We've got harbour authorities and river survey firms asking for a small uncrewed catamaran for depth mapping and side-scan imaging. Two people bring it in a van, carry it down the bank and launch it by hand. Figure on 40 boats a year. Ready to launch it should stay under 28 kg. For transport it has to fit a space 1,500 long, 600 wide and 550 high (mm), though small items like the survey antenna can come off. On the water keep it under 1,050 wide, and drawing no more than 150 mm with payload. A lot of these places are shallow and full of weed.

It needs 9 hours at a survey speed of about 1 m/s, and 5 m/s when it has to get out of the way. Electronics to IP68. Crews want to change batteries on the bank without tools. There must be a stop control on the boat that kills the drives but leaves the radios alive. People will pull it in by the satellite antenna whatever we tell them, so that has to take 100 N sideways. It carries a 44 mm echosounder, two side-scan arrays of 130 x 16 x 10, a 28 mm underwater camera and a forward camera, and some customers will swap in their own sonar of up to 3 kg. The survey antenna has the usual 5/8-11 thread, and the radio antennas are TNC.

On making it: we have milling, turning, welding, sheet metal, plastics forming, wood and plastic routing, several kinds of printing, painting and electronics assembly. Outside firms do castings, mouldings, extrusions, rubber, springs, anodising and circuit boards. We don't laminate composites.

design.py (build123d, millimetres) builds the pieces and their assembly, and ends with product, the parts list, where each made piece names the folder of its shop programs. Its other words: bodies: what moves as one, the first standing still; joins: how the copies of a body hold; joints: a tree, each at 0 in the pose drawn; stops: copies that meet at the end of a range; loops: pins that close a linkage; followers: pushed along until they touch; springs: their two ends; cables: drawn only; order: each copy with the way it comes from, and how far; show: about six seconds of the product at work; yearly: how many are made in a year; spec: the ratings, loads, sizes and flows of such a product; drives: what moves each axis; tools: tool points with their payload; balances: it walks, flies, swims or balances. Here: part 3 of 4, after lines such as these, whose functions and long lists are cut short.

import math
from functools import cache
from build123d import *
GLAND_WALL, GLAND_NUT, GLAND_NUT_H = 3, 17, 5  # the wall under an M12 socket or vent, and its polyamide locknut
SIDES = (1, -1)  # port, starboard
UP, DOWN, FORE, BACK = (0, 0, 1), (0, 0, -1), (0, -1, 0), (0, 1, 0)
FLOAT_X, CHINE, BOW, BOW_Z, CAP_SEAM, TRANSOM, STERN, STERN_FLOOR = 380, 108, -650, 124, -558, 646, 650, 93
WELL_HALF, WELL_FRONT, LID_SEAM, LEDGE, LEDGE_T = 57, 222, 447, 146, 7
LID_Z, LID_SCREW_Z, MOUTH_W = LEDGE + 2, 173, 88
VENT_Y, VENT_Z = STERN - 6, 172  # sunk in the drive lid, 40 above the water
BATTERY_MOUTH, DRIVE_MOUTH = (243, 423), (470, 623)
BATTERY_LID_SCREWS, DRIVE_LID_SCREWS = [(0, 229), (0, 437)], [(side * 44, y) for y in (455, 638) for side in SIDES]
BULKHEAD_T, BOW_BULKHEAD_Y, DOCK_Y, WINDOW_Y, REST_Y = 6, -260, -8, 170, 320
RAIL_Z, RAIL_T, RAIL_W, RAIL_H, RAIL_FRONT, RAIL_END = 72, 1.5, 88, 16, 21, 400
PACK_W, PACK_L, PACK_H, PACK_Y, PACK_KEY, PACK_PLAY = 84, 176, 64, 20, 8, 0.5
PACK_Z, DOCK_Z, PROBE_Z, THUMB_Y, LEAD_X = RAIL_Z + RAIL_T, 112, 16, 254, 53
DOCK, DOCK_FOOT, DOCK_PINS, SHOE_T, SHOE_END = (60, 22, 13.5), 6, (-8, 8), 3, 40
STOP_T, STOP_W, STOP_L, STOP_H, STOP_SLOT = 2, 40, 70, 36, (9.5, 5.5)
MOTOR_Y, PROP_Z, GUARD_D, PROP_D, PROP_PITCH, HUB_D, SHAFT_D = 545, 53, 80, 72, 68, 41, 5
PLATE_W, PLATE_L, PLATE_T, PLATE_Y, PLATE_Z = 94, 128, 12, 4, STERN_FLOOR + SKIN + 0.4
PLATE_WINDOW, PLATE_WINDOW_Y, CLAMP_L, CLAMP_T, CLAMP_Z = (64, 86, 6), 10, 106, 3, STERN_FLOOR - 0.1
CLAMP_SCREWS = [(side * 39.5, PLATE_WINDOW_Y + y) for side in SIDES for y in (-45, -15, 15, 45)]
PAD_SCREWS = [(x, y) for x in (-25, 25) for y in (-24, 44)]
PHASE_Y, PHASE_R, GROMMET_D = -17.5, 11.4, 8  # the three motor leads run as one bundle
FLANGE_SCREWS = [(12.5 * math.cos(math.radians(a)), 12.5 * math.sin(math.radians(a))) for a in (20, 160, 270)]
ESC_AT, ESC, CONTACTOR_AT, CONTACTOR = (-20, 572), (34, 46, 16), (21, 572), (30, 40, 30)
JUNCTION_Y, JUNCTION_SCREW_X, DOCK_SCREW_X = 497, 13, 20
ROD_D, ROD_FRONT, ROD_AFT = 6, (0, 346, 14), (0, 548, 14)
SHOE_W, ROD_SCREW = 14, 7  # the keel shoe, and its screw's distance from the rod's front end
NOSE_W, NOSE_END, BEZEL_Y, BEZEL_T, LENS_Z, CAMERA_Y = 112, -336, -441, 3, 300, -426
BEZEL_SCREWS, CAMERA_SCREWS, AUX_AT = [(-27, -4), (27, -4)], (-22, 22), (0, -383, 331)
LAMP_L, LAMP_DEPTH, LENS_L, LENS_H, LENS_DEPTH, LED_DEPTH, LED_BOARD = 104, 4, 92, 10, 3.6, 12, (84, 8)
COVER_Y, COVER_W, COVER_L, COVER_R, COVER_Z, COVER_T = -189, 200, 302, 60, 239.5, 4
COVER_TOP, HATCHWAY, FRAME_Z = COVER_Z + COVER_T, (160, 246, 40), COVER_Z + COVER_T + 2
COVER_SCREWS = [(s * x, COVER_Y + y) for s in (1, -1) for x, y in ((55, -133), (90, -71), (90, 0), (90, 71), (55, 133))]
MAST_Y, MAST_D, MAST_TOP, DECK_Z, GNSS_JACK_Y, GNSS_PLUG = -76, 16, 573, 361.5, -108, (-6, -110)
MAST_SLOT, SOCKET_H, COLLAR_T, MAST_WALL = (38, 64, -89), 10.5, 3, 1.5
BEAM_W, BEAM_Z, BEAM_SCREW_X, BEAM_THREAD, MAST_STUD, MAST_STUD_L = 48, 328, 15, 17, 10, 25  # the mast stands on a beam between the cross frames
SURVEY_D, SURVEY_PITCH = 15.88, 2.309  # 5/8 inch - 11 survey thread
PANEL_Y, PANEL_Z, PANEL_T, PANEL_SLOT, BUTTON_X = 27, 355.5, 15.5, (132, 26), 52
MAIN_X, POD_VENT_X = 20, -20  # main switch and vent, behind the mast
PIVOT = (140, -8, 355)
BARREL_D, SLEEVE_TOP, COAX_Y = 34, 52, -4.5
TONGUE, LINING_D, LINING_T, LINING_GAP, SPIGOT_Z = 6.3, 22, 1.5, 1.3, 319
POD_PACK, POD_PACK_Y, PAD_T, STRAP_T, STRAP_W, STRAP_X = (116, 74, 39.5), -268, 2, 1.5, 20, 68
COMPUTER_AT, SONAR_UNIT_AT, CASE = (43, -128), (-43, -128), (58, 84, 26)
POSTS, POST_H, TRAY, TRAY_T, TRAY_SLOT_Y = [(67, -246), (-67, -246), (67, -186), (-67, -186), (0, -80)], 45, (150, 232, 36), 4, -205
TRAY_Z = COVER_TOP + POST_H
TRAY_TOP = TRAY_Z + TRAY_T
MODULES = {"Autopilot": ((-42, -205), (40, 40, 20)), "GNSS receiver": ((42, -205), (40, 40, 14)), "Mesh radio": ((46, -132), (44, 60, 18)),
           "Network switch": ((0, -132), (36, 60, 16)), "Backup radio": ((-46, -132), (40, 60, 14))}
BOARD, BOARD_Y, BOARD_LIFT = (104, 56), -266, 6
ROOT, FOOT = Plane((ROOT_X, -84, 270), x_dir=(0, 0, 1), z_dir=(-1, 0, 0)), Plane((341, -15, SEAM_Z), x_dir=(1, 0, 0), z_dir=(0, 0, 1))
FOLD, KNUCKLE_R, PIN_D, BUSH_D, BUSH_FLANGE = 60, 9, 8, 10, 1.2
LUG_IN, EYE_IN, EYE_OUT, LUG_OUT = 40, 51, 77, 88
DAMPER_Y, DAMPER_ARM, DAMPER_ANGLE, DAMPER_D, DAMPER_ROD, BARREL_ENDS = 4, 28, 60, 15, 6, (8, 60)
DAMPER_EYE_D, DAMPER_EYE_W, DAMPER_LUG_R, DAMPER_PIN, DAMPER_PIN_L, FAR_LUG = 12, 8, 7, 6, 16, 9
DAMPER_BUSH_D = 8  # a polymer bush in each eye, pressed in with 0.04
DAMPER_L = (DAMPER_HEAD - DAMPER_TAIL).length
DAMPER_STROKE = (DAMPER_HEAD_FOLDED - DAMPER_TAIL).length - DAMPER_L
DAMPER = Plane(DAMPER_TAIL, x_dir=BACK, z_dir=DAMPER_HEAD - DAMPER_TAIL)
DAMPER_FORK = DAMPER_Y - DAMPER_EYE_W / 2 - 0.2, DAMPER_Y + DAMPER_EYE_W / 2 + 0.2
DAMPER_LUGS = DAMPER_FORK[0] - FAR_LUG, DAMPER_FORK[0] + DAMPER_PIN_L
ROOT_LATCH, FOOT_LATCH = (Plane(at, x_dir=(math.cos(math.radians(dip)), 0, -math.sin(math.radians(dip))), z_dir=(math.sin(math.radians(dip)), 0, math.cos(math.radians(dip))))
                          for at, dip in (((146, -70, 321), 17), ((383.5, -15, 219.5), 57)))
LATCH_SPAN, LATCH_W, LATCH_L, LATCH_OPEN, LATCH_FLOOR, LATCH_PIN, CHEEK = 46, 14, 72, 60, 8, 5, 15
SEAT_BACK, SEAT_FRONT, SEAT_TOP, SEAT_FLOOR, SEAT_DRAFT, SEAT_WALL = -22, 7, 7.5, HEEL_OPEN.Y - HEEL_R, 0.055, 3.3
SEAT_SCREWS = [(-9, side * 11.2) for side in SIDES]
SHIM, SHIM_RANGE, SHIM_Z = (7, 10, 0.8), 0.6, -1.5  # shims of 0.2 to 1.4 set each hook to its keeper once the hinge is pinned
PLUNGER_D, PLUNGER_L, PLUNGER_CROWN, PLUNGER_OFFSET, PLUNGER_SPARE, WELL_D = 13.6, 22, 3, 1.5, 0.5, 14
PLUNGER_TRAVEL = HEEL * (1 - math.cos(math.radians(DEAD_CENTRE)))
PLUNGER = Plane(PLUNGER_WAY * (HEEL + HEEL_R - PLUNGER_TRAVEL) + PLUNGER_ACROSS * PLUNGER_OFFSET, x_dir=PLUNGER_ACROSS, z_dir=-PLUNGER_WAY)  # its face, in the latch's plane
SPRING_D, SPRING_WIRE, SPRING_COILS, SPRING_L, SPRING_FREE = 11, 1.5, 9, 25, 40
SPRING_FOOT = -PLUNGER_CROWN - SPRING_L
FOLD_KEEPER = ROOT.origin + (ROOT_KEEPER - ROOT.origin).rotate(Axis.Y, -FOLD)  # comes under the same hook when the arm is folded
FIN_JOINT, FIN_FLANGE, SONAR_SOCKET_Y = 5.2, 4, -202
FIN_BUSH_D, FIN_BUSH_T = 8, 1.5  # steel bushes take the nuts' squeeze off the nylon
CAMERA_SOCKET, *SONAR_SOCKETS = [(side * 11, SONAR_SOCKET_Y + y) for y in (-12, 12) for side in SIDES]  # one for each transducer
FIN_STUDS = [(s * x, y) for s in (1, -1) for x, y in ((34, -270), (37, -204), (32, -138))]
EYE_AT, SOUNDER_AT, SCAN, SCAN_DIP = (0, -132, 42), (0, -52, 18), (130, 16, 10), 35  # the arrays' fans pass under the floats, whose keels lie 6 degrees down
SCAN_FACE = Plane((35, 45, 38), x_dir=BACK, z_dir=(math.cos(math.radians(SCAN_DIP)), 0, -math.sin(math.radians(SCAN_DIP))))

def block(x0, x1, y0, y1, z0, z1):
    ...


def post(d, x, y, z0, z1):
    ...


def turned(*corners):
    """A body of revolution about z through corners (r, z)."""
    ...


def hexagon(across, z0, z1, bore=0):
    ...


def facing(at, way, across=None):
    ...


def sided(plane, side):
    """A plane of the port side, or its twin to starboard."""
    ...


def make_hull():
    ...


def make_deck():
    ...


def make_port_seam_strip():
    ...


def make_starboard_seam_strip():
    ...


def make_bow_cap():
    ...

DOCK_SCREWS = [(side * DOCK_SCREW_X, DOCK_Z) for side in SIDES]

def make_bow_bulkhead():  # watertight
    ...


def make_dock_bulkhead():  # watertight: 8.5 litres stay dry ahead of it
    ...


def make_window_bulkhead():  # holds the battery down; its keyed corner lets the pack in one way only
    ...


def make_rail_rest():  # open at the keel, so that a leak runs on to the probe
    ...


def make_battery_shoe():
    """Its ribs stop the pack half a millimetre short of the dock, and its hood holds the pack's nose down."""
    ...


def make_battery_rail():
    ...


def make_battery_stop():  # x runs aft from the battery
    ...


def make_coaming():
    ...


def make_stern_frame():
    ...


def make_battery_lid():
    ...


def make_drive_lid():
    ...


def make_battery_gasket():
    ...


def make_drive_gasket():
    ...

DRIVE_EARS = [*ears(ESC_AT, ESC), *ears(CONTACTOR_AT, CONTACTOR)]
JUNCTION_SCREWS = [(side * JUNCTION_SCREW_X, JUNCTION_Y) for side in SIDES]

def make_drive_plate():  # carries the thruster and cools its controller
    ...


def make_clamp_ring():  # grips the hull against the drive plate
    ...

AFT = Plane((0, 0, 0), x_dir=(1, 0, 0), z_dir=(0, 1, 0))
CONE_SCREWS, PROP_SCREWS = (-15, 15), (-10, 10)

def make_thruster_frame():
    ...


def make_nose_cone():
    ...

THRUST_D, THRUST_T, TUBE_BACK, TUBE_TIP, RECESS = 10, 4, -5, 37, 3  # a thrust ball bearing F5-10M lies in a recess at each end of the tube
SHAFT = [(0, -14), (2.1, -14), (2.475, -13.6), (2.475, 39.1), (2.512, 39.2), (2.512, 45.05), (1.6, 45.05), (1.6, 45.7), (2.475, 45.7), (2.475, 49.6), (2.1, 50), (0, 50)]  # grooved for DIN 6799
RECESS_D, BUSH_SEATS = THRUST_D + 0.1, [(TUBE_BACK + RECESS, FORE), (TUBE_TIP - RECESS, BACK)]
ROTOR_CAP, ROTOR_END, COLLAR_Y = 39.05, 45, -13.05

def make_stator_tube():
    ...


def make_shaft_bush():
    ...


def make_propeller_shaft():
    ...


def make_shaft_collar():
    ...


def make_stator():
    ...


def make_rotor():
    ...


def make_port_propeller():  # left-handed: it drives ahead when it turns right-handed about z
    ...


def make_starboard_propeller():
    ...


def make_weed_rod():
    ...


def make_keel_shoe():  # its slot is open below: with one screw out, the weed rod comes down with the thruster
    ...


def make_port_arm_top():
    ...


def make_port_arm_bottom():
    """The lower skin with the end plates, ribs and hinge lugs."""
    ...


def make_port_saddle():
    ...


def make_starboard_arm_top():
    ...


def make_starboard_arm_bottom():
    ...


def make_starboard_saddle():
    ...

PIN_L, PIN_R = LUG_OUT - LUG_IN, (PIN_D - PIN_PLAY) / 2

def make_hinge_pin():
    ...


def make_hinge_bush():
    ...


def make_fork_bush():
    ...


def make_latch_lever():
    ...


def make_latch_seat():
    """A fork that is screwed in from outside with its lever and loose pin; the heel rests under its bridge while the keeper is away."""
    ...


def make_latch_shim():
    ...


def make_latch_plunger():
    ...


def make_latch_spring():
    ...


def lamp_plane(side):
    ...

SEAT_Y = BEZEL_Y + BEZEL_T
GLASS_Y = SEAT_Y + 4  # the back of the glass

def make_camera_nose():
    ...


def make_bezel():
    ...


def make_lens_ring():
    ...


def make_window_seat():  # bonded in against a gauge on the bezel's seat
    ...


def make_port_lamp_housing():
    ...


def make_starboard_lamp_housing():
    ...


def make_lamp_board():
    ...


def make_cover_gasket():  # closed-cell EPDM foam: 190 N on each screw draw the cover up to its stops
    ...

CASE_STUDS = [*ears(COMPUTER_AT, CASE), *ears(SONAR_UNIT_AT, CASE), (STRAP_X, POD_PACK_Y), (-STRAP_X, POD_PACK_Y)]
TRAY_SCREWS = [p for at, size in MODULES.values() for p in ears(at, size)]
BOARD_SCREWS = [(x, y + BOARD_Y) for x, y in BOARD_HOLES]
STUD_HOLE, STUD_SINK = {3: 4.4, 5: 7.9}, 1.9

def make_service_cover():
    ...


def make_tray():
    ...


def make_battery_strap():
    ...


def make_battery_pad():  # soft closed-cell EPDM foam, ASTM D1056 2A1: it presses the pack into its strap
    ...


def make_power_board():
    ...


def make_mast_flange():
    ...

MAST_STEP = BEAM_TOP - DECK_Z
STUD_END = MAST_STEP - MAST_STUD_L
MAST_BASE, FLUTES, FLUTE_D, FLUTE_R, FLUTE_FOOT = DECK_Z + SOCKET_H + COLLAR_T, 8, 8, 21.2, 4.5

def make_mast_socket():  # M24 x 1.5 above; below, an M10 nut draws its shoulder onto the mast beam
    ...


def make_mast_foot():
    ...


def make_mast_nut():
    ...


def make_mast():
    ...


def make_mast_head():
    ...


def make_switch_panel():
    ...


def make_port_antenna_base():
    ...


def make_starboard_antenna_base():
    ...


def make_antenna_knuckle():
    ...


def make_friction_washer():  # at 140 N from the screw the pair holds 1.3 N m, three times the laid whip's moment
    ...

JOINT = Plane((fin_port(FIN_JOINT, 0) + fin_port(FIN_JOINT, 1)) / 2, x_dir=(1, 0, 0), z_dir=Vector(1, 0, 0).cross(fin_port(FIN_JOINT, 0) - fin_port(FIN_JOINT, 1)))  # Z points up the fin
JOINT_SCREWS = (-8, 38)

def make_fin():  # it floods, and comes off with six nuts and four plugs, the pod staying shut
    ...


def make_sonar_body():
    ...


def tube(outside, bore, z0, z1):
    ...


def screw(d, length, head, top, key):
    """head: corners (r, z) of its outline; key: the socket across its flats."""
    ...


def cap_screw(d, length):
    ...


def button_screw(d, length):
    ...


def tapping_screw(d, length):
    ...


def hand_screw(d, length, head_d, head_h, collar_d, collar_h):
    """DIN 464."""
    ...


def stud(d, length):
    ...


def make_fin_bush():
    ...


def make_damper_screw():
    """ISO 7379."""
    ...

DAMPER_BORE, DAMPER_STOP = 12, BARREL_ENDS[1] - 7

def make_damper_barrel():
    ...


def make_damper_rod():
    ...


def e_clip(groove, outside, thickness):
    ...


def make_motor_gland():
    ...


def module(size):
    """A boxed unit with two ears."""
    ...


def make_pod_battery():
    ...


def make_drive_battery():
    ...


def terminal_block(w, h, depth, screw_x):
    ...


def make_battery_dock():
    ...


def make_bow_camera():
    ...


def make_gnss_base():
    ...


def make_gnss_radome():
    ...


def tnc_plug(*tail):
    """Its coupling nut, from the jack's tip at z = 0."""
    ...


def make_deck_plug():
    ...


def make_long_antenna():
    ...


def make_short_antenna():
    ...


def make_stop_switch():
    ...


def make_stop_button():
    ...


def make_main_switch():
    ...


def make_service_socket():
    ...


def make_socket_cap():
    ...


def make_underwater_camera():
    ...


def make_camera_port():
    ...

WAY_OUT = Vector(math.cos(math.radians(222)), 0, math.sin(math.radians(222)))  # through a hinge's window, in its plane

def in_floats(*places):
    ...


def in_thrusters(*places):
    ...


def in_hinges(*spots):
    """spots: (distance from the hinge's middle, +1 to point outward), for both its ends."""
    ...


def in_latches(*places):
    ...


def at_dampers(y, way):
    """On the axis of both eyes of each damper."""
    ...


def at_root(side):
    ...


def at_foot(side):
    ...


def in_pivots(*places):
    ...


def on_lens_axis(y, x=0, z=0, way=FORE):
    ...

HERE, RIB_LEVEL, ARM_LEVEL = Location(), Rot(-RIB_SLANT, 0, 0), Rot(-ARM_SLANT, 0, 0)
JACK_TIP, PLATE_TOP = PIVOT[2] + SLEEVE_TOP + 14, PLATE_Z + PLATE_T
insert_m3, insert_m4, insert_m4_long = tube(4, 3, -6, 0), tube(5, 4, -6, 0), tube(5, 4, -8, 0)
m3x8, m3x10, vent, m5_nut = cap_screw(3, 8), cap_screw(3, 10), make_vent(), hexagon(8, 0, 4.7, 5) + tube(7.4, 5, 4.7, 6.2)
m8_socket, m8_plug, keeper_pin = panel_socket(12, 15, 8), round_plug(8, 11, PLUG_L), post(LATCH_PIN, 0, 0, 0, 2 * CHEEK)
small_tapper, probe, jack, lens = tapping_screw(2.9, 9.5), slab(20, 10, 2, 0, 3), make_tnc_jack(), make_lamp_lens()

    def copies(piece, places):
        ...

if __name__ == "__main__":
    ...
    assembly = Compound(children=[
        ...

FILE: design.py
        *copies(insert_m4_long, [facing((x, y, COVER_TOP), DOWN) for x, y in COVER_SCREWS]),  # Cover insert
        *copies(button_screw(4, 12), [facing((x, y, COVER_Z), DOWN) for x, y in COVER_SCREWS]),  # Cover screw
        Pos(0, COVER_Y, COVER_TOP) * make_cover_gasket(),  # Cover gasket-1
        Pos(0, 0, COVER_Z) * make_service_cover(),  # Service cover-1
        *copies(stud(3, 6), [Pos(x, y, COVER_TOP) for x, y in CASE_STUDS + POSTS]),  # Stud
        *copies(hexagon(5.5, 0, 2.4, 3) + tube(5.1, 3, 2.4, 4), [Pos(x, y, COVER_TOP + (STRAP_T if y == POD_PACK_Y else 2)) for x, y in CASE_STUDS]),  # Stud nut
        *copies(stud(5, 16), [facing((x, y, COVER_TOP - STUD_SINK), DOWN) for x, y in FIN_STUDS]),  # Fin stud
        *copies(m8_socket, [facing((x, y, COVER_Z), DOWN) for x, y in SONAR_SOCKETS]),  # Sonar socket
        *copies(m8_plug, [facing((x, y, COVER_Z), DOWN) for x, y in SONAR_SOCKETS]),  # Sonar plug
        facing((*CAMERA_SOCKET, COVER_Z), DOWN) * m8_socket,  # Camera socket-1
        facing((*CAMERA_SOCKET, COVER_Z), DOWN) * m8_plug,  # Camera plug-1
        Pos(0, POD_PACK_Y, COVER_TOP) * make_battery_pad(),  # Battery pad-1
        Pos(0, POD_PACK_Y, COVER_TOP + PAD_T) * make_pod_battery(),  # Pod battery-1
        Pos(0, POD_PACK_Y - STRAP_W / 2, COVER_TOP) * make_battery_strap(),  # Battery strap-1
        Pos(*COMPUTER_AT, COVER_TOP) * module(CASE),  # Computer-1
        Pos(*SONAR_UNIT_AT, COVER_TOP) * module(CASE),  # Sonar interface-1
        Pos(-45, -212, COVER_TOP) * probe,  # Pod leak probe-1
        *copies(hexagon(5.5, 0, POST_H, 3), [Pos(x, y, COVER_TOP) for x, y in POSTS]),  # Tray post
        Pos(0, 0, TRAY_Z) * make_tray(),  # Tray-1
        *copies(m3x10, [Pos(x, y, TRAY_TOP) for x, y in POSTS]),  # Tray screw
        Pos(*MODULES["Autopilot"][0], TRAY_TOP) * module(MODULES["Autopilot"][1]),  # Autopilot-1
        Pos(*MODULES["GNSS receiver"][0], TRAY_TOP) * module(MODULES["GNSS receiver"][1]),  # GNSS receiver-1
        Pos(*MODULES["Mesh radio"][0], TRAY_TOP) * module(MODULES["Mesh radio"][1]),  # Mesh radio-1
        Pos(*MODULES["Network switch"][0], TRAY_TOP) * module(MODULES["Network switch"][1]),  # Network switch-1
        Pos(*MODULES["Backup radio"][0], TRAY_TOP) * module(MODULES["Backup radio"][1]),  # Backup radio-1
        *copies(cap_screw(3, 6), [Pos(x, y, TRAY_TOP + 2) for x, y in TRAY_SCREWS]),  # Module screw
        *copies(tube(6, 3.2, 0, BOARD_LIFT), [Pos(x, y, TRAY_TOP) for x, y in BOARD_SCREWS]),  # Board spacer
        Pos(0, BOARD_Y, TRAY_TOP + BOARD_LIFT) * make_power_board(),  # Power board-1
        *copies(cap_screw(3, 12), [Pos(x, y, TRAY_TOP + BOARD_LIFT + 1.6) for x, y in BOARD_SCREWS]),  # Board screw

        HERE * make_fin(),  # Fin-1
        HERE * make_sonar_body(),  # Sonar body-1
        *copies(make_fin_bush(), [facing((x, y, COVER_Z - FIN_FLANGE), DOWN) for x, y in FIN_STUDS]),  # Fin bush
        *copies(m5_nut, [facing((x, y, COVER_Z - FIN_FLANGE - FIN_BUSH_T), DOWN) for x, y in FIN_STUDS]),  # Fin nut
        *copies(tapping_screw(3.9, 19), [JOINT.location * facing((-12, y, -10), (-1, 0, 0)) for y in JOINT_SCREWS]),  # Sonar screw
        Pos(SOUNDER_AT) * post(44, 0, 0, 0, 24),  # Echosounder-1
        *copies(block(-SCAN[0] / 2, SCAN[0] / 2, -SCAN[1] / 2, SCAN[1] / 2, -SCAN[2], 0), [sided(SCAN_FACE, s).location for s in SIDES]),  # Side-scan array
        facing(EYE_AT, FORE) * make_underwater_camera(),  # Underwater camera-1
        facing(EYE_AT, FORE) * make_camera_port(),  # Camera port-1

        HERE * make_camera_nose(),  # Camera nose-1
        on_lens_axis(SEAT_Y) * make_bezel(),  # Bezel-1
        on_lens_axis(SEAT_Y + 1) * make_lens_ring(),  # Lens ring-1
        on_lens_axis(GLASS_Y) * post(34, 0, 0, 0, 3),  # Camera window-1
        on_lens_axis(GLASS_Y + 0.75) * Solid.make_torus(15, 1),  # Window seal-1
        on_lens_axis(GLASS_Y) * make_window_seat(),  # Window seat-1
        on_lens_axis(CAMERA_Y) * make_bow_camera(),  # Bow camera-1
        *copies(insert_m3, [on_lens_axis(SEAT_Y, x, z) for x, z in BEZEL_SCREWS] + [on_lens_axis(CAMERA_Y, x, way=BACK) for x in CAMERA_SCREWS]),  # Nose insert
        *copies(button_screw(3, 8), [on_lens_axis(BEZEL_Y, x, z) for x, z in BEZEL_SCREWS]),  # Bezel screw
        *copies(m3x8, [on_lens_axis(CAMERA_Y + 2, x, way=BACK) for x in CAMERA_SCREWS]),  # Camera screw
        Pos(AUX_AT) * turned((0, -10), (3.2, -10), (3.2, 0), (5, 0), (5, 2), (3.2, 2), (3.2, 4), (4.2, 4), (4.2, 10), (0, 10)),  # Bow socket-1
        HERE * make_port_lamp_housing(),  # Port lamp housing-1
        HERE * make_starboard_lamp_housing(),  # Starboard lamp housing-1
        *copies(make_lamp_board(), [lamp_plane(s).location * Pos(0, 0, -LED_DEPTH) for s in SIDES]),  # Lamp board
        lamp_plane(1).location * Pos(0, 0, -LENS_DEPTH) * lens,  # Port lens-1
        lamp_plane(-1).location * Pos(0, 0, -LENS_DEPTH) * lens,  # Starboard lens-1

        HERE * make_switch_panel(),  # Switch panel-1
        Pos(-BUTTON_X, PANEL_Y, PANEL_Z) * make_stop_switch(),  # Stop switch-1
        Pos(-BUTTON_X, PANEL_Y, PANEL_Z) * make_stop_button(),  # Stop button-1
        Pos(BUTTON_X, PANEL_Y, PANEL_Z) * make_service_socket(),  # Service socket-1
        Pos(BUTTON_X, PANEL_Y, PANEL_Z) * make_socket_cap(),  # Socket cap-1
        Pos(MAIN_X, PANEL_Y, PANEL_Z) * make_main_switch(),  # Main switch-1
        Pos(MAIN_X, PANEL_Y, PANEL_Z) * post(11.9, 0, 0, -6, 2),  # Main button-1
        *copies(hexagon(24, 0, 8, 16), [facing((x, PANEL_Y, PANEL_Z - PANEL_T), DOWN) for x in (BUTTON_X, -BUTTON_X, MAIN_X)]),  # Panel nut
        Pos(POD_VENT_X, PANEL_Y, PANEL_Z) * vent,  # Pod vent-1
        HERE * make_mast_flange(),  # Mast flange-1
        Pos(0, MAST_Y, DECK_Z) * make_mast_socket(),  # Mast socket-1
        facing((0, MAST_Y, BEAM_Z), DOWN) * tube(20, 10.5, 0, 2),  # Beam washer-1
        facing((0, MAST_Y, BEAM_Z - 2), DOWN) * (hexagon(16, 0, 8.4, MAST_STUD) + tube(15, MAST_STUD, 8.4, 11.4)),  # Beam nut-1
        Pos(0, MAST_Y, DECK_Z + SOCKET_H) * make_mast_foot(),  # Mast foot-1
        Pos(0, MAST_Y, DECK_Z + 1) * make_mast_nut(),  # Mast nut-1
        Pos(0, MAST_Y, MAST_BASE) * make_mast(),  # Mast-1
        Pos(0, MAST_Y, MAST_TOP) * make_mast_head(),  # Mast head-1
        Pos(0, MAST_Y, MAST_TOP) * make_gnss_base(),  # GNSS antenna-1
        Pos(0, MAST_Y, MAST_TOP) * make_gnss_radome(),  # GNSS radome-1
        facing((*GNSS_PLUG, MAST_TOP + 6), DOWN) * tnc_plug((6.5, 4), (7.8, 4), (7.8, 10), (5.5, 11), (5.5, 20), (4.5, 21)),  # GNSS plug-1
        Pos(0, GNSS_JACK_Y, DECK_Z + 14) * make_deck_plug(),  # Deck plug-1
        *copies(jack, in_pivots(Pos(0, 0, SLEEVE_TOP)) + [Pos(0, GNSS_JACK_Y, DECK_Z)]),  # Coax jack
        HERE * make_port_antenna_base(),  # Port antenna base-1
        HERE * make_starboard_antenna_base(),  # Starboard antenna base-1
        *copies(make_antenna_knuckle(), in_pivots(HERE)),  # Antenna knuckle
        *copies(make_friction_washer(), in_pivots(*(facing((s * TONGUE, 0, 0), (s, 0, 0)) for s in SIDES))),  # Friction washer
        *copies(tube(4, 1.4, 0, 7.6), in_pivots(Pos(0, COAX_Y, SPIGOT_Z - PIVOT[2]))),  # Coax seal
        *copies(button_screw(5, 30), in_pivots(facing((13, 0, 0), (1, 0, 0)))),  # Pivot screw
        *copies(m5_nut, in_pivots(facing((-10.5, 0, 0), (-1, 0, 0)))),  # Pivot nut
        Pos(*PIVOT[:2], JACK_TIP) * make_long_antenna(),  # Long antenna-1
        Pos(-PIVOT[0], PIVOT[1], JACK_TIP) * tnc_plug((6.5, 11), (9, 12), (9, 19)),  # Short antenna plug-1
        Pos(-PIVOT[0], PIVOT[1], JACK_TIP) * make_short_antenna(),  # Short antenna-1

        ARM_LEVEL * make_port_arm_bottom(),  # Port arm bottom-1
        ARM_LEVEL * make_port_arm_top(),  # Port arm top-1
        HERE * make_port_saddle(),  # Port saddle-1
        ARM_LEVEL * make_starboard_arm_bottom(),  # Starboard arm bottom-1
        ARM_LEVEL * make_starboard_arm_top(),  # Starboard arm top-1
        HERE * make_starboard_saddle(),  # Starboard saddle-1
        *copies(make_hinge_pin(), in_hinges((LUG_IN, 1))),  # Hinge pin
        *copies(e_clip(6, 12, 0.7), in_hinges((LUG_OUT + 0.55, 1))),  # Hinge clip
        *copies(make_hinge_bush(), in_hinges((EYE_IN + BUSH_FLANGE + 0.2, -1), (EYE_OUT - BUSH_FLANGE - 0.2, 1))),  # Hinge bush
        *copies(make_fork_bush(), in_hinges((EYE_IN, 1), (EYE_OUT, -1))),  # Fork bush
        *copies(make_damper_barrel(), [sided(DAMPER, s).location for s in SIDES]),  # Damper barrel
        *copies(make_damper_rod(), [sided(DAMPER, s).location for s in SIDES]),  # Damper rod
        *copies(tube(DAMPER_BUSH_D + 0.04, DAMPER_PIN + 0.04, -DAMPER_EYE_W / 2, DAMPER_EYE_W / 2), at_dampers(DAMPER_Y, BACK)),  # Damper bush
        *copies(tube(6, 5, -8, 0), at_dampers(DAMPER_FORK[0], BACK)),  # Damper insert
        *copies(make_damper_screw(), at_dampers(DAMPER_LUGS[1], BACK)),  # Damper screw
        *copies(make_latch_lever(), in_latches(facing((0, LATCH_W / 2, 0), FORE))),  # Latch lever
        *copies(make_latch_seat(), in_latches(HERE)),  # Latch seat
        *copies(make_latch_shim(), in_latches(*(facing((SEAT_FRONT + SEAT_DRAFT * SHIM_Z, y, SHIM_Z), (1, 0, -SEAT_DRAFT), BACK) for _, y in SEAT_SCREWS))),  # Latch shim
        *copies(make_latch_plunger(), in_latches(PLUNGER.location)),  # Latch plunger
        *copies(make_latch_spring(), in_latches(PLUNGER.offset(SPRING_FOOT).location)),  # Latch spring
        *copies(insert_m3, in_latches(*(Pos(x, y, SEAT_FLOOR) for x, y in SEAT_SCREWS))),  # Latch insert
        *copies(button_screw(3, 25), in_latches(*(Pos(x, y, SEAT_TOP) for x, y in SEAT_SCREWS))),  # Latch screw
        *copies(keeper_pin, in_latches(facing((0, -CHEEK, 0), BACK))),  # Latch pin
        *copies(keeper_pin, in_latches(facing((LATCH_SPAN, -CHEEK, 0), BACK))),  # Keeper pin
        *copies(keeper_pin, [facing((s * FOLD_KEEPER.X, FOLD_KEEPER.Y - CHEEK, FOLD_KEEPER.Z), BACK) for s in SIDES]),  # Fold keeper
        *copies(m8_socket, [at(s) for s in SIDES for at in (at_root, at_foot)]),  # Harness socket
        *copies(m8_plug, [at(s) for s in SIDES for at in (at_root, at_foot)]),  # Harness plug
        *copies(hexagon(GLAND_NUT, -GLAND_WALL - GLAND_NUT_H, -GLAND_WALL, 12), [*(place for s in SIDES for place in (
            at_root(s), at_foot(s), facing((s * FLOAT_X, VENT_Y, VENT_Z), BACK))), Pos(POD_VENT_X, PANEL_Y, PANEL_Z)]),  # Gland nut

        *copies(make_hull(), in_floats(HERE)),  # Hull
        *copies(make_deck(), in_floats(HERE)),  # Deck
        *copies(make_port_seam_strip(), in_floats(HERE)),  # Port seam strip
        *copies(make_starboard_seam_strip(), in_floats(HERE)),  # Starboard seam strip
        *copies(make_bow_cap(), in_floats(HERE)),  # Bow cap
        *copies(make_bow_bulkhead(), in_floats(Pos(0, BOW_BULKHEAD_Y + BULKHEAD_T, 0))),  # Bow bulkhead
        *copies(make_dock_bulkhead(), in_floats(Pos(0, DOCK_Y + BULKHEAD_T, 0))),  # Dock bulkhead
        *copies(make_window_bulkhead(), in_floats(Pos(0, WINDOW_Y + BULKHEAD_T, 0))),  # Window bulkhead
        *copies(make_rail_rest(), in_floats(Pos(0, REST_Y + BULKHEAD_T, 0))),  # Rail rest
        *copies(make_battery_rail(), in_floats(Pos(0, RAIL_FRONT, RAIL_Z))),  # Battery rail
        *copies(turned((2.5, -0.9), (3.2, -0.9), (3.2, 0), (4.35, 0), (4.35, 2), (2.5, 2)), in_floats(facing((0, THUMB_Y, RAIL_Z), DOWN))),  # Rail nut
        *copies(make_drive_battery(), in_floats(Pos(0, PACK_Y + PACK_L / 2, PACK_Z))),  # Drive battery
        *copies(make_battery_stop(), in_floats(facing((STOP_W / 2, PACK_Y + PACK_L, PACK_Z), UP, BACK))),  # Battery stop
        *copies(hand_screw(5, 8, 20, 11.5, 10, 7.5), in_floats(Pos(0, THUMB_Y, PACK_Z + STOP_T))),  # Thumb screw
        *copies(make_battery_shoe(), in_floats(HERE)),  # Battery shoe
        *copies(make_battery_dock(), in_floats(facing((0, DOCK_FOOT, DOCK_Z), BACK))),  # Battery dock
        *copies(small_tapper, in_floats(*(facing((x, DOCK_FOOT + 3.5, z), BACK) for x, z in DOCK_SCREWS))),  # Dock screw
        *copies(probe, in_floats(facing((0, WINDOW_Y + BULKHEAD_T, PROBE_Z), BACK))),  # Leak probe
        *copies(make_coaming(), in_floats(HERE)),  # Coaming
        *copies(make_stern_frame(), in_floats(HERE)),  # Stern frame
        *copies(vent, in_floats(facing((0, VENT_Y, VENT_Z), BACK))),  # Float vent
        *copies(insert_m4, in_floats(*(Pos(x, y, LID_Z) for x, y in BATTERY_LID_SCREWS + DRIVE_LID_SCREWS))),  # Lid insert
        *copies(make_battery_gasket(), in_floats(Pos(0, sum(BATTERY_MOUTH) / 2, LEDGE))),  # Battery gasket
        *copies(make_drive_gasket(), in_floats(Pos(0, sum(DRIVE_MOUTH) / 2, LEDGE))),  # Drive gasket
        *copies(make_battery_lid(), in_floats(HERE)),  # Battery lid
        *copies(make_drive_lid(), in_floats(HERE)),  # Drive lid

        *copies(hand_screw(4, 30, 16, 9.5, 8, 6), in_floats(*(Pos(x, y, LID_SCREW_Z) for x, y in BATTERY_LID_SCREWS))),  # Hatch screw
        *copies(cap_screw(4, 30), in_floats(*(Pos(x, y, LID_SCREW_Z) for x, y in DRIVE_LID_SCREWS))),  # Lid screw
        *copies(make_drive_plate(), in_floats(Pos(0, MOTOR_Y, PLATE_Z))),  # Drive plate
        *copies(make_clamp_ring(), in_floats(Pos(0, MOTOR_Y, CLAMP_Z - CLAMP_T))),  # Clamp ring
        *copies(button_screw(4, 12), in_floats(*(facing((x, MOTOR_Y + y, CLAMP_Z - CLAMP_T), DOWN) for x, y in CLAMP_SCREWS))),  # Clamp screw
        *copies(make_motor_gland(), in_floats(Pos(0, MOTOR_Y + PHASE_Y, PLATE_TOP))),  # Motor gland
        *copies(terminal_block(40, 14, 12, JUNCTION_SCREW_X), in_floats(Pos(0, JUNCTION_Y, PLATE_TOP))),  # Junction block
        *copies(m3x10, in_floats(*(Pos(x, y, PLATE_TOP + 3.5) for x, y in JUNCTION_SCREWS))),  # Junction screw
        *copies(module(ESC), in_floats(Pos(*ESC_AT, PLATE_TOP))),  # Motor controller
        *copies(module(CONTACTOR), in_floats(Pos(*CONTACTOR_AT, PLATE_TOP))),  # Contactor
        *copies(m3x8, in_floats(*(Pos(x, y, PLATE_TOP + 2) for x, y in DRIVE_EARS))),  # Controller screw

        *copies(make_thruster_frame(), in_thrusters(HERE)),  # Thruster frame
        *copies(cap_screw(4, 12), in_thrusters(*(facing((x, y, PLATE_Z - PROP_Z - 6), DOWN) for x, y in PAD_SCREWS))),  # Pad screw
        *copies(make_stator_tube(), in_thrusters(AFT.location)),  # Stator tube
        *copies(m3x10, in_thrusters(*(facing((x, -11, z), FORE) for x, z in FLANGE_SCREWS))),  # Motor screw
        *copies(tube(GROMMET_D, GROMMET_D - 1, -5, 0), in_thrusters(facing((0, 0, PHASE_R), BACK))),  # Lead grommet
        *copies(make_stator(), in_thrusters(AFT.location)),  # Motor stator
        *copies(make_shaft_bush(), in_thrusters(*(facing((0, y, 0), way) for y, way in BUSH_SEATS))),  # Shaft bush
        *copies(tube(THRUST_D, SHAFT_D + 0.2, 1, 1 + THRUST_T / 2), in_thrusters(*(facing((0, y, 0), way) for y, way in BUSH_SEATS))),  # Thrust race
        *copies(tube(THRUST_D - 0.2, SHAFT_D, 1 + THRUST_T / 2, 1 + THRUST_T), in_thrusters(*(facing((0, y, 0), way) for y, way in BUSH_SEATS))),  # Thrust ring
        *copies(make_propeller_shaft(), in_thrusters(AFT.location)),  # Propeller shaft
        *copies(make_rotor(), in_thrusters(AFT.location)),  # Motor rotor
        *copies(e_clip(3.2, 7, 0.6), in_thrusters(facing((0, SHAFT[6][1] + 0.02, 0), BACK))),  # Shaft clip
        *copies(make_shaft_collar(), in_thrusters(facing((0, COLLAR_Y, 0), BACK))),  # Shaft collar
        *copies(screw(3, 4, [(1.5, 0)], 0, 1.5), in_thrusters(facing((SHAFT_D / 2 + 3.975, COLLAR_Y + 3, 0), (1, 0, 0)))),  # Collar screw
        in_thrusters(AFT.location)[0] * make_port_propeller(),  # Port propeller-1
        in_thrusters(AFT.location)[1] * make_starboard_propeller(),  # Starboard propeller-1
        *copies(m3x10, in_thrusters(*(facing((x, ROTOR_END + 5, 0), BACK) for x in PROP_SCREWS))),  # Propeller screw
        *copies(make_nose_cone(), in_thrusters(Pos(0, -24, 0))),  # Nose cone
        *copies(small_tapper, in_thrusters(*(facing((x, -26.5, -5), FORE) for x in CONE_SCREWS))),  # Cone screw
        *copies(make_weed_rod(), in_floats(facing(ROD_FRONT, Vector(ROD_AFT) - Vector(ROD_FRONT)))),  # Weed rod
        *copies(make_keel_shoe(), in_floats(HERE)),  # Keel shoe
        *copies(button_screw(3, 12), in_floats(facing(Vector(ROD_FRONT) + (SHOE_W / 2, ROD_SCREW, 0), (1, 0, 0)))),  # Rod screw
    ])


# ================================================================ product
ORANGE, CARBON, BLACK, STEEL, ANODISED = "#ff8a1c paint", "#2b2d30 paint", "black plastic", "stainless steel", "black anodised"
NAMES = {1: "Port", -1: "Starboard"}


def made(material, finish, *names, **more):
    return {name: {"folder": name.lower().replace(" ", "_"), "material": material, "finish": finish, **more} for name in names}


def standard(size, *names):
    return {name: {"bought": size, "finish": "brass" if "INSERT" in size else STEEL} for name in names}


def unit(name, grams, finish=BLACK, material="plastic", threads=()):
    return {"bought": name, "grams": grams, "finish": finish, "material": material, **({"threads": list(threads)} if threads else {})}


def thread(male, d, pitch, z0, z1, x=0, y=0):
    return {"male": male, "d": d, "pitch": pitch, "from": [x, y, z0], "to": [x, y, z1]}


TNC = thread(False, 11.1, 0.907, -8, 0)
M8_POLES = {"Harness": 6, "Sonar": 3, "Camera": 8}  # no transducer's plug fits the camera's socket
MOTOR = "flooded frameless outer-rotor brushless motor 3740, 600 rpm/V, 14.8 V 60 A peak, potted"
THRUST = "thrust ball bearing F5-10M, 5 x 10 x 4, stainless with ceramic balls, runs in water"
MAIN = "latching main switch 16 mm IP68, 3 A"
HYDRAULIC = "hydraulic damper 15 x 6, stroke 28, stainless: 600 N at 12 mm/s pulling, free pushing, end stop 2 kN, threaded eye"
STOP = "latching stop button 16 mm IP68, normally closed, 3 A"
pieces = {
    **made("ASA", ORANGE, "Pod top"), **made("ASA", CARBON, "Pod bottom", "Hull", "Deck"), **made("ASA", BLACK, "Port seam strip", "Starboard seam strip"),
    **made("PA12", ORANGE, "Port arm top", "Starboard arm top"),
    **made("PA12", CARBON, "Port arm bottom", "Starboard arm bottom", "Port saddle", "Starboard saddle", "Camera nose", "Port root rib", "Starboard root rib", "Stern frame", "Grip cup"),
    **made("PA12", BLACK, "Bow cap", "Coaming", "Battery lid", "Drive lid", "Thruster frame", "Nose cone", "Port propeller", "Starboard propeller", "Keel shoe", "Fin", "Sonar body",
           "Cover frame", "Port lamp housing", "Starboard lamp housing", "Mast flange", "Switch panel", "Port antenna base", "Starboard antenna base", "Antenna knuckle",
           "Latch seat", "Battery shoe", "Rim strip"),
    **made("ABS", BLACK, "Bow bulkhead", "Dock bulkhead", "Window bulkhead", "Rail rest"),
    **made("acetal (POM)", BLACK, "Shaft bush"), **made("phenolic laminate", BLACK, "Hinge bush", "Fork bush", "Latch plunger"),
    **made("acetal (POM)", BLACK, "Mast nut", threads=[thread(False, 24, 1.5, 0, 9.5)]),
    **made("aluminium 6061-T6", ANODISED, "Bezel", "Latch lever", "Service cover", "Stator tube", "Drive plate", "Clamp ring", "Window seat", "Mast foot", "Mast"),
    **made("aluminium 6061-T6", ANODISED, "Mast head", threads=[thread(True, SURVEY_D, SURVEY_PITCH, 4, 16)]),
    **made("aluminium 6061-T6", ANODISED, "Mast socket", threads=[thread(True, 24, 1.5, 3, SOCKET_H), thread(True, MAST_STUD, 1.5, STUD_END, MAST_STEP - 6)]),
    **made("aluminium 6061-T6", "aluminium", "Cross frame", "Mast beam"),
    **made("aluminium 5052-H32", "aluminium", "Battery rail", "Battery stop", "Battery strap", "Tray"),
    **made("stainless steel 316", STEEL, "Hinge pin", "Propeller shaft", "Shaft collar", "Weed rod", "Lens ring"),
    **made("stainless steel 304", STEEL, "Latch spring", "Latch shim"),
    **made("foam", "black foam", "Battery gasket", "Drive gasket", "Cover gasket", "Battery pad"), **made("rubber EPDM", "black rubber", "Friction washer"),
    "Port lens": {"folder": "lamp_lens", "material": "acrylic", "finish": "#ff8a45 plastic"},
    "Starboard lens": {"folder": "lamp_lens", "material": "acrylic", "finish": "#c8f55a plastic"},
    **made("FR4", "green plastic", "Power board", "Lamp board"),
    **standard("ISO4762 M3x6", "Module screw"), **standard("ISO4762 M3x8", "Camera screw", "Controller screw"),
    **standard("ISO4762 M3x10", "Tray screw", "Junction screw", "Motor screw", "Propeller screw"), **standard("ISO4762 M3x12", "Board screw"),
    **standard("ISO4762 M4x12", "Pad screw"), **standard("ISO4762 M4x30", "Lid screw"),
    **standard("ISO7380 M3x8", "Bezel screw"), **standard("ISO7380 M3x25", "Latch screw"), **standard("ISO7380 M4x12", "Cover screw", "Clamp screw"), **standard("ISO7380 M5x30", "Frame screw", "Pivot screw"),
    **standard("ISO7380 M3x12", "Rod screw"), **standard("ISO7380 M5x25", "Beam screw"), **standard("ISO7089 M10", "Beam washer"), **standard("ISO7040 M10", "Beam nut"),
    **standard("INSERT M5x8", "Damper insert"), **standard("ISO4026 M3x4", "Collar screw"),
    **standard("TAPPING 2.9x9.5", "Dock screw", "Cone screw"), **standard("TAPPING 3.9x19", "Sonar screw"),
    **standard("ISO10511 M3", "Stud nut"), **standard("ISO7040 M5", "Pivot nut", "Fin nut"), **standard("ISO4035 M16x1", "Panel nut"), **standard("CLINCH M5", "Rail nut"),
    **standard("INSERT M3x6", "Nose insert", "Latch insert"), **standard("INSERT M4x6", "Lid insert"), **standard("INSERT M4x8", "Cover insert"),
    **standard("DIN6799 6", "Hinge clip"), **standard("DIN6799 3.2", "Shaft clip"), **standard("ISO2338 5x30", "Latch pin", "Keeper pin", "Fold keeper"),
    "Sealing washer": {"bought": "NYLON M5"}, "Window seal": {"bought": "ORING 28x2"},
    "Stud": unit("concealed-head self-clinching stud M3x6, knurled, stainless", 0.6, STEEL, "stainless steel 304", [thread(True, 3, 0.5, 0, 6)]),
    "Fin stud": unit("heavy-head self-clinching stud M5x16, knurled, stainless, pull-through 8 kN", 3, STEEL, "stainless steel 304", [thread(True, 5, 0.8, 3, 16)]),
    "Fin bush": unit("flanged compression limiter 5.5 x 8 x 4, flange 12 x 1.5, stainless", 1.9, STEEL, "stainless steel 316"),
    "Damper screw": unit("shoulder screw ISO 7379, shoulder 6 x 16, thread M5, stainless A4", 7, STEEL, "stainless steel 316", [thread(True, 5, 0.8, -DAMPER_PIN_L, -DAMPER_PIN_L - 9.5)]),
    "Damper bush": unit("plain polymer sleeve bearing 6 x 8 x 8, for use under water", 0.3, BLACK, "acetal (POM)"),
    "Damper barrel": unit(HYDRAULIC, 42, STEEL, "stainless steel 316"), "Damper rod": unit(HYDRAULIC, 22, STEEL, "stainless steel 316"),
    **{f"{name} socket": unit(f"sealed panel socket M8, {poles} poles 1.5 A, IP68, with moulded lead", 14, "nickel", "brass", [thread(True, 12, 1.5, 0, -9), thread(True, 8, 1, 3, 11)])
       for name, poles in M8_POLES.items()},
    **{f"{name} plug": unit(f"moulded cable plug M8, {poles} poles 1.5 A, IP68", 8, threads=[thread(False, 8, 1, 3.5, 11)]) for name, poles in M8_POLES.items()},
    "Thrust race": unit(THRUST, 0.8, STEEL, "stainless steel 316"), "Thrust ring": unit(THRUST, 0.5, STEEL, "stainless steel 316"),
    "Motor gland": unit("cable gland M16x1.5 IP68 with a sealing insert for three leads of 3.2", 8, threads=[thread(True, 16, 1.5, 0, -8)]),
    "Lead grommet": unit("nylon grommet sleeve 8 x 7 x 5", 0.1, "white plastic"),
    "Coax seal": unit("single-wire seal 4 x 7.6 for a cable of 1.4, silicone", 0.1, "black rubber", "silicone"),
    "Gland nut": unit("gland locknut M12x1.5, 17 across flats, polyamide", 0.8, threads=[thread(False, 12, 1.5, -GLAND_WALL, -GLAND_WALL - GLAND_NUT_H)]),
    "Hatch screw": unit("knurled thumb screw DIN 464 M4x30, stainless A4", 10, STEEL, "stainless steel 316", [thread(True, 4, 0.7, 0, -30)]),
    "Thumb screw": unit("knurled thumb screw DIN 464 M5x8, stainless A4", 16, STEEL, "stainless steel 316", [thread(True, 5, 0.8, 0, -8)]),
    "Tray post": unit("hexagon spacer M3x45, tapped both ends", 3, "aluminium", "aluminium", [thread(False, 3, 0.5, 0, 12), thread(False, 3, 0.5, POST_H, POST_H - 12)]),
    "Board spacer": unit("nylon spacer 6 x 3.2 x 6", 0.1, "white plastic"),
    "Motor stator": unit(MOTOR, 135, BLACK, "steel"),
    "Motor rotor": unit(MOTOR, 115, STEEL, "stainless steel 316", [thread(False, 3, 0.5, ROTOR_END, ROTOR_CAP, x) for x in PROP_SCREWS]),
    "Motor controller": unit("sensorless brushless motor controller 4S 80 A, reversing, CAN telemetry", 85, "blue plastic"),
    "Contactor": unit("DC contactor 80 A, coil 14.8 V 0.12 A", 75),
    "Drive battery": unit("sealed lithium-ion pack 4S 14.8 V 340 Wh with protection board, thermistor and 70 A fuse", 2300, "dark grey plastic"),
    "Pod battery": unit("lithium-ion pack 4S3P 14.8 V 150 Wh with protection board and thermistor", 720, "blue plastic"),
    "Battery dock": unit("keyed blind-mate battery connector, 2 poles 90 A", 35, "yellow plastic"),
    "Junction block": unit("keyed plug-in terminal block, 8 poles 3 A, one with a 1.5 A fuse", 12, "green plastic"),
    "Leak probe": unit("leak probe, 2 wires", 2, "blue plastic"), "Pod leak probe": unit("leak probe, 2 wires", 2, "blue plastic"),
    **{name: unit("membrane vent M12x1.5 IP68", 3, threads=[thread(True, 12, 1.5, 0, -8)]) for name in ("Float vent", "Pod vent")},
    "Computer": unit("fanless computer module with storage, 5 V 4 W", 190, "aluminium", "aluminium"),
    "Sonar interface": unit("echosounder and side-scan transceiver 14.8 V 2 W", 180, "dark grey paint", "aluminium"),
    "Autopilot": unit("autopilot with attitude and heading sensor, 5 V 0.7 W", 45, "orange plastic"),
    "GNSS receiver": unit("RTK GNSS receiver, two antenna inputs, 5 V 0.6 W", 35, "aluminium", "aluminium"),
    "Mesh radio": unit("2.4 GHz mesh radio 14.8 V 1.5 W", 70, "aluminium", "aluminium"),
    "Backup radio": unit("868 MHz radio modem 5 V 0.3 W", 40, "aluminium", "aluminium"),
    "Network switch": unit("5-port Ethernet switch 5 V 0.5 W", 35),
    "Bow camera": unit("HD network camera module 5 V 0.8 W", 35),
    "Camera window": unit("glass window 34 x 3", 7, "clear", "glass"),
    "Underwater camera": unit("underwater camera 28 mm IP68, 5 V 0.5 W", 55, "dark grey plastic"),
    "Camera port": unit("underwater camera 28 mm IP68, 5 V 0.5 W", 2, "clear", "glass"),
    "Echosounder": unit("echosounder transducer 200 kHz, 44 mm, potted", 130, "dark grey plastic"),
    "Side-scan array": unit("side-scan transducer 500 kHz, 50 degree fan, potted", 95, "dark grey plastic"),
    "GNSS antenna": unit("survey GNSS antenna 144 mm, 5/8-11 mount, TNC", 330, threads=[thread(False, SURVEY_D, SURVEY_PITCH, 0, 18), thread(True, 11.1, 0.907, 6, 16, GNSS_PLUG[0], GNSS_PLUG[1] - MAST_Y)]),
    "GNSS radome": unit("survey GNSS antenna 144 mm, 5/8-11 mount, TNC", 70, "white plastic"),
    "Coax jack": unit("sealed TNC cable jack 50 ohm", 16, "nickel", "brass", [thread(True, 11.1, 0.907, 4, 14)]),
    "GNSS plug": unit("TNC cable plug 50 ohm", 14, "nickel", "brass", [TNC]), "Deck plug": unit("TNC cable plug 50 ohm with boot", 16, threads=[TNC]),
    "Bow socket": unit("sealed SMA cable jack with cap, for the second GNSS antenna", 6, "nickel", "brass"),
    "Long antenna": unit("2.4 GHz whip antenna 445 mm on a spring, TNC", 150, "black paint", threads=[TNC]),
    "Short antenna": unit("868 MHz blade antenna 170 mm, TNC", 30, "#343436 plastic"),
    "Short antenna plug": unit("868 MHz blade antenna 170 mm, TNC", 20, "nickel", "brass", [TNC]),
    "Stop switch": unit(STOP, 25, threads=[thread(True, 16, 1, 0, -26)]), "Stop button": unit(STOP, 6, "#e03a28 plastic"),
    "Main switch": unit(MAIN, 18, STEEL, "stainless steel 316", [thread(True, 16, 1, 0, -26)]), "Main button": unit(MAIN, 3),
    "Service socket": unit("charge socket 16 mm IP68, 2 poles 5 A", 22, threads=[thread(True, 16, 1, 0, -26), thread(True, 18, 1, 4, 13)]),
    "Socket cap": unit("sealing cap for the charge socket", 8, threads=[thread(False, 18, 1, 4, 13)]),
}


def each(name, count=1, first=1):
    return [f"{name}-{k}" for k in range(first, first + count)]


def own(side, name, count=1):
    """The copies of a piece that belong to one side."""
    return each(name, count, 1 if side > 0 else count + 1)


def one(side, name):
    return own(side, name)[0]


def handed(side, name):
    return f"{NAMES[side]} {name}-1"


def label(side, name):
    return f"{NAMES[side].lower()} {name}"


def point(v):
    return [round(c, 3) for c in Vector(v)]


def put(copies, way=None, travel=40):
    step = {"put": [copies] if isinstance(copies, str) else copies}
    return {**step, "from": point(way), "travel": travel} if way else step


def led(copy, *moves):
    return {"put": [copy], "path": [point(m) for m in moves]}


def group(name, *steps):
    return {"group": name, "steps": list(steps)}


FLOAT_SINGLES = ["Hull", "Deck", "Bow cap", "Bow bulkhead", "Dock bulkhead", "Window bulkhead", "Rail rest", "Battery rail", "Rail nut", "Drive battery", "Battery stop", "Thumb screw",
                 "Battery dock", "Junction block", "Leak probe", "Coaming", "Stern frame", "Float vent", "Battery gasket", "Drive gasket", "Battery lid", "Drive lid", "Drive plate",
                 "Motor gland", "Motor controller", "Contactor", "Thruster frame", "Stator tube", "Lead grommet", "Motor stator", "Nose cone", "Weed rod", "Keel shoe",
                 "Port seam strip", "Starboard seam strip", "Battery shoe", "Clamp ring", "Rod screw"]
FLOAT_SETS = {"Dock screw": 2, "Junction screw": 2, "Lid insert": 6, "Hatch screw": 2, "Lid screw": 4, "Controller screw": 4, "Pad screw": 4, "Motor screw": 3, "Shaft bush": 2, "Cone screw": 2,
              "Clamp screw": 8, "Thrust race": 2}
bodies = {"pod": [], "stop button": ["Stop button-1"], "main button": ["Main button-1"]}
joints, stops, drives, springs, loops, followers = [], [], [], [], [], []
# Shells and fittings are bonded with epoxy, rubber, foam and shims with contact adhesive. Drive plate and clamp ring are bedded in
# polyurethane sealant, which gives with the hull. Screws in metal threads are locked by a nylon patch, as liquid thread locker cracks ASA;
# glands and sockets go in with sealant.
joins = [[a, b, "glue"] for a, bs in {
    "Pod bottom-1": ["Pod top-1", "Cover frame-1", "Grip cup-1", "Rim strip-1", "Port root rib-1", "Starboard root rib-1", "Camera nose-1", "Port lamp housing-1", "Starboard lamp housing-1"],
    "Pod top-1": ["Rim strip-1", "Port root rib-1", "Starboard root rib-1", "Camera nose-1", "Port lamp housing-1", "Starboard lamp housing-1", "Mast flange-1", "Switch panel-1", "Port antenna base-1", "Starboard antenna base-1"],
    "Mast flange-1": ["Mast socket-1", "Coax jack-3"], "Mast-1": ["Mast foot-1", "Mast head-1"], "Camera nose-1": ["Bow socket-1", "Window seat-1"], "Service cover-1": ["Pod leak probe-1", "Battery pad-1"],
    **{rib: each("Cross frame", 2) for rib in ("Port root rib-1", "Starboard root rib-1")},
    "Fin-1": each("Fin bush", 6), "Sonar body-1": ["Echosounder-1", "Underwater camera-1", *each("Side-scan array", 2)],
    "Port lamp housing-1": ["Lamp board-1", "Port lens-1"], "Starboard lamp housing-1": ["Lamp board-2", "Starboard lens-1"]}.items() for b in bs]
joins += [[a, b, "press"] for a, bs in {"Cover frame-1": each("Cover insert", 10), "Camera nose-1": each("Nose insert", 4), "Service cover-1": each("Stud", 11) + each("Fin stud", 6)}.items() for b in bs]

# To fold, both root levers are lifted past dead centre while the boat stands on its floats and the hooks are unloaded. Then the pod is
# picked up and the sides sink on their dampers; a light push brings each the last of its way, and a touch shuts its lever over the fold keeper.
for side in SIDES:
    top, bottom, saddle, root_rib, base = (handed(side, n) for n in ("arm top", "arm bottom", "saddle", "root rib", "antenna base"))
    pins, clips, bushes, levers = own(side, "Hinge pin", 4), own(side, "Hinge clip", 4), own(side, "Hinge bush", 8), own(side, "Latch lever", 2)
    keepers, latch_springs, latch_inserts, knuckle = own(side, "Keeper pin", 2), own(side, "Latch spring", 2), own(side, "Latch insert", 4), one(side, "Antenna knuckle")
    sleeves, shims, plungers, damper_inserts = own(side, "Fork bush", 8), own(side, "Latch shim", 4), own(side, "Latch plunger", 2), own(side, "Damper insert", 2)
    barrel, piston, eye_bushes = one(side, "Damper barrel"), one(side, "Damper rod"), own(side, "Damper bush", 2)
    at_the_foot = {name: own(side, name, 2)[1] for name in ("Latch seat", "Latch pin", "Harness socket", "Harness plug")}
    arm, boat, axis, linings = label(side, "arm"), label(side, "float"), [0, side, 0], own(side, "Friction washer", 2)
    bodies |= {
        arm: [top, bottom, *bushes[:4], *pins[2:], *clips[2:], keepers[0], one(side, "Fold keeper"),
              at_the_foot["Latch seat"], at_the_foot["Latch pin"], latch_springs[1], *latch_inserts[2:], *own(side, "Latch screw", 4)[2:],
              *sleeves[4:], *shims[2:], damper_inserts[1], own(side, "Damper screw", 2)[1]],
        label(side, "damper barrel"): [barrel, eye_bushes[1]], label(side, "damper rod"): [piston, eye_bushes[0]],
        label(side, "root plunger"): plungers[:1], label(side, "foot plunger"): plungers[1:],
        boat: [*(one(side, n) for n in FLOAT_SINGLES), *(c for n, k in FLOAT_SETS.items() for c in own(side, n, k)), saddle, *bushes[4:], keepers[1],
               *own(side, "Gland nut", 3)[1:], at_the_foot["Harness socket"], at_the_foot["Harness plug"]],
        label(side, "rotor"): [*(one(side, n) for n in ("Motor rotor", "Propeller shaft", "Shaft clip", "Shaft collar", "Collar screw")), handed(side, "propeller"),
                               *own(side, "Propeller screw", 2), *own(side, "Thrust ring", 2)],
        label(side, "root lever"): levers[:1], label(side, "foot lever"): levers[1:],
        label(side, "antenna"): [knuckle, *(one(side, n) for n in ("Coax jack", "Pivot screw", "Pivot nut")), *(["Long antenna-1"] if side > 0 else ["Short antenna-1", "Short antenna plug-1"])]}
    for k, (name, hinge, latch, carrier, carried, fork, eye, seat) in enumerate((("root", ROOT, ROOT_LATCH, "pod", arm, root_rib, bottom, root_rib), ("foot", FOOT, FOOT_LATCH, arm, boat, bottom, saddle, top))):
        face = Plane(sided(latch, side).location * PLUNGER.location)
        joints += [{"name": label(side, f"{name} latch"), "type": "hinge", "on": carrier, "moves": label(side, f"{name} lever"), "at": point(sided(latch, side).origin), "axis": [0, -side, 0],
                    "range": [0, LATCH_OPEN], "holds_by": [plungers[k], levers[k]]},
                   {"name": label(side, f"{name} detent"), "type": "slide", "on": carrier, "moves": label(side, f"{name} plunger"), "at": point(face.origin), "axis": point(face.z_dir),
                    "range": [round(-PLUNGER_TRAVEL - PLUNGER_SPARE, 2), 0]},
                   {"name": label(side, name), "type": "hinge", "on": carrier, "moves": carried, "at": point(sided(hinge, side).origin), "axis": axis, "range": [0, FOLD],
                    "after": {label(side, f"{name} latch"): LATCH_OPEN}, "holds_by": [levers[k], keepers[k]], "lifted": True}]
        followers.append({"joint": label(side, f"{name} detent"), "between": [plungers[k], levers[k]], "toward": 1})
        stops += [{"joint": label(side, name), "at": at, "between": pair} for at, pair in ((0, [eye, fork]), (FOLD, [piston, barrel] if name == "root" else [eye, fork]))]
        stops += [{"joint": label(side, f"{name} latch"), "at": at, "between": [levers[k], other]} for at, other in ((0, keepers[k]), (LATCH_OPEN, seat))]
        foot, head = (point(face.offset(z).origin) for z in (SPRING_FOOT, SPRING_FOOT + SPRING_L))
        springs.append({"copy": latch_springs[k], "from": [carrier, foot], "to": [label(side, f"{name} plunger"), head]})
    damper = sided(DAMPER, side)
    joints += [{"name": label(side, "damper eye"), "type": "hinge", "on": arm, "moves": label(side, "damper barrel"), "at": point(damper.origin), "axis": axis},
               {"name": label(side, "damper"), "type": "slide", "on": label(side, "damper barrel"), "moves": label(side, "damper rod"), "at": point(damper.offset(DAMPER_STOP).origin),
                "axis": point(damper.z_dir), "range": [0, round(DAMPER_STROKE + 0.005, 2)]}]
    loops.append({"between": [label(side, "damper rod"), "pod"], "at": point(damper.offset(DAMPER_L).origin), "axis": axis})
    joints += [{"name": label(side, "propeller"), "type": "hinge", "on": boat, "moves": label(side, "rotor"), "at": [side * FLOAT_X, MOTOR_Y + 20, PROP_Z], "axis": axis},
               {"name": label(side, "antenna pivot"), "type": "hinge", "on": "pod", "moves": label(side, "antenna"), "at": [side * PIVOT[0], *PIVOT[1:]], "axis": [-1, 0, 0],
                "range": [0, 90], "holds_by": [linings[0], knuckle]}]
    stops += [{"joint": label(side, "antenna pivot"), "at": at, "between": [knuckle, base]} for at in (0, 90)]
    drives.append({"joint": label(side, "propeller"), "by": [one(side, "Motor stator"), one(side, "Motor rotor")], "rated": 0.5, "peak": 0.95, "speed": 7000 * 6, "brake": False})
    joins += [[one(side, a), one(side, b), "glue"] for a, bs in {
        "Hull": ["Deck", "Bow cap", "Bow bulkhead", "Dock bulkhead", "Window bulkhead", "Rail rest", "Stern frame", "Drive plate", "Clamp ring", "Keel shoe"],
        "Deck": ["Bow cap", "Bow bulkhead", "Dock bulkhead", "Window bulkhead", "Coaming", "Stern frame"],
        **{strip: ["Hull", "Deck", "Bow bulkhead", "Dock bulkhead", "Window bulkhead"] for strip in ("Port seam strip", "Starboard seam strip")}, "Dock bulkhead": ["Battery shoe"],
        "Battery rail": ["Battery shoe", "Window bulkhead", "Rail rest"], "Window bulkhead": ["Leak probe"], "Coaming": ["Stern frame", "Battery gasket"], "Stern frame": ["Drive gasket"],
        "Stator tube": ["Motor stator", "Lead grommet"], "Antenna knuckle": ["Coax jack"]}.items() for b in bs]
    joins += [[a, b, "glue"] for a, b in ((top, bottom), (saddle, one(side, "Deck")), (top, keepers[0]), (top, one(side, "Fold keeper")), (saddle, keepers[1]))]
    joins += [[a, b, "glue"] for a, bs in {
        root_rib: sleeves[:4], bottom: bushes[:4] + sleeves[4:], saddle: bushes[4:], base: linings, **dict(zip(own(side, "Latch seat", 2), (shims[:2], shims[2:])))}.items() for b in bs]
    joins += [[a, b, "press"] for a, bs in {
        base: own(side, "Coax seal"), one(side, "Stator tube"): own(side, "Shaft bush", 2), one(side, "Motor rotor"): own(side, "Propeller shaft"), one(side, "Battery rail"): own(side, "Rail nut"),
        one(side, "Coaming"): own(side, "Lid insert", 6)[:2], one(side, "Stern frame"): own(side, "Lid insert", 6)[2:],
        root_rib: latch_inserts[:2] + damper_inserts[:1], top: latch_inserts[2:], bottom: damper_inserts[1:], piston: eye_bushes[:1], barrel: eye_bushes[1:]}.items() for b in bs]
joints.append({"name": "stop", "type": "slide", "on": "pod", "moves": "stop button", "at": [-BUTTON_X, PANEL_Y, PANEL_Z], "axis": [0, 0, -1], "range": [0, 3], "holds_by": ["Stop button-1", "Stop switch-1"]})
joints.append({"name": "main", "type": "slide", "on": "pod", "moves": "main button", "at": [MAIN_X, PANEL_Y, PANEL_Z], "axis": [0, 0, -1], "range": [0, 2], "holds_by": ["Main button-1", "Main switch-1"]})


def bush_steps(side, k):
    """The four bushes of a hinge go into their lugs, each from its flange's side."""
    along = sided((ROOT, FOOT)[k], side).y_dir
    return [put(bush, along * way, 11) for bush, way in zip(own(side, "Hinge bush", 8)[4 * k:], (-1, 1, 1, -1))]


def fork_steps(side, k):
    """The fork's four bushes go in from the gaps for the eyes."""
    plane = sided((ROOT, FOOT)[k], side)
    return [led(bush, plane.y_dir * way * 13, plane.z_dir * -30) for bush, way in zip(own(side, "Fork bush", 8)[4 * k:], (1, -1, -1, 1))]


def pin_steps(side, k):
    """Each pin goes in at the middle window and outward through its lugs; its clip follows."""
    plane, steps = sided((ROOT, FOOT)[k], side), []
    out = plane.x_dir * WAY_OUT.X + plane.z_dir * WAY_OUT.Z
    for pin, clip, end in zip(own(side, "Hinge pin", 4)[2 * k:], own(side, "Hinge clip", 4)[2 * k:], (1, -1)):
        steps += [led(pin, plane.y_dir * -end * (PIN_L + 8), out * 35), put(clip, out, 30)]
    return steps


def lever_steps(side, k):
    """Seat, shims, lever and pin go in as one, down the seat's draft onto the plunger."""
    plane = sided((ROOT_LATCH, FOOT_LATCH)[k], side)
    seat, lever, pin, spring, plunger = (own(side, name, 2)[k] for name in ("Latch seat", "Latch lever", "Latch pin", "Latch spring", "Latch plunger"))
    inserts, screws, shims = (own(side, name, 4)[2 * k:2 * k + 2] for name in ("Latch insert", "Latch screw", "Latch shim"))
    latch = group(label(side, ("root", "foot")[k] + " catch"), put(seat), put(shims, plane.x_dir), put(lever, plane.x_dir), put(pin, FORE))
    out = Plane(plane.location * PLUNGER.location).z_dir
    return [put(inserts, plane.z_dir), put(spring, out, 70), put(plunger, out, 70), latch,
            put("@" + latch["group"], (plane.z_dir + plane.x_dir * SEAT_DRAFT).normalized(), 25), put(screws, plane.z_dir)]
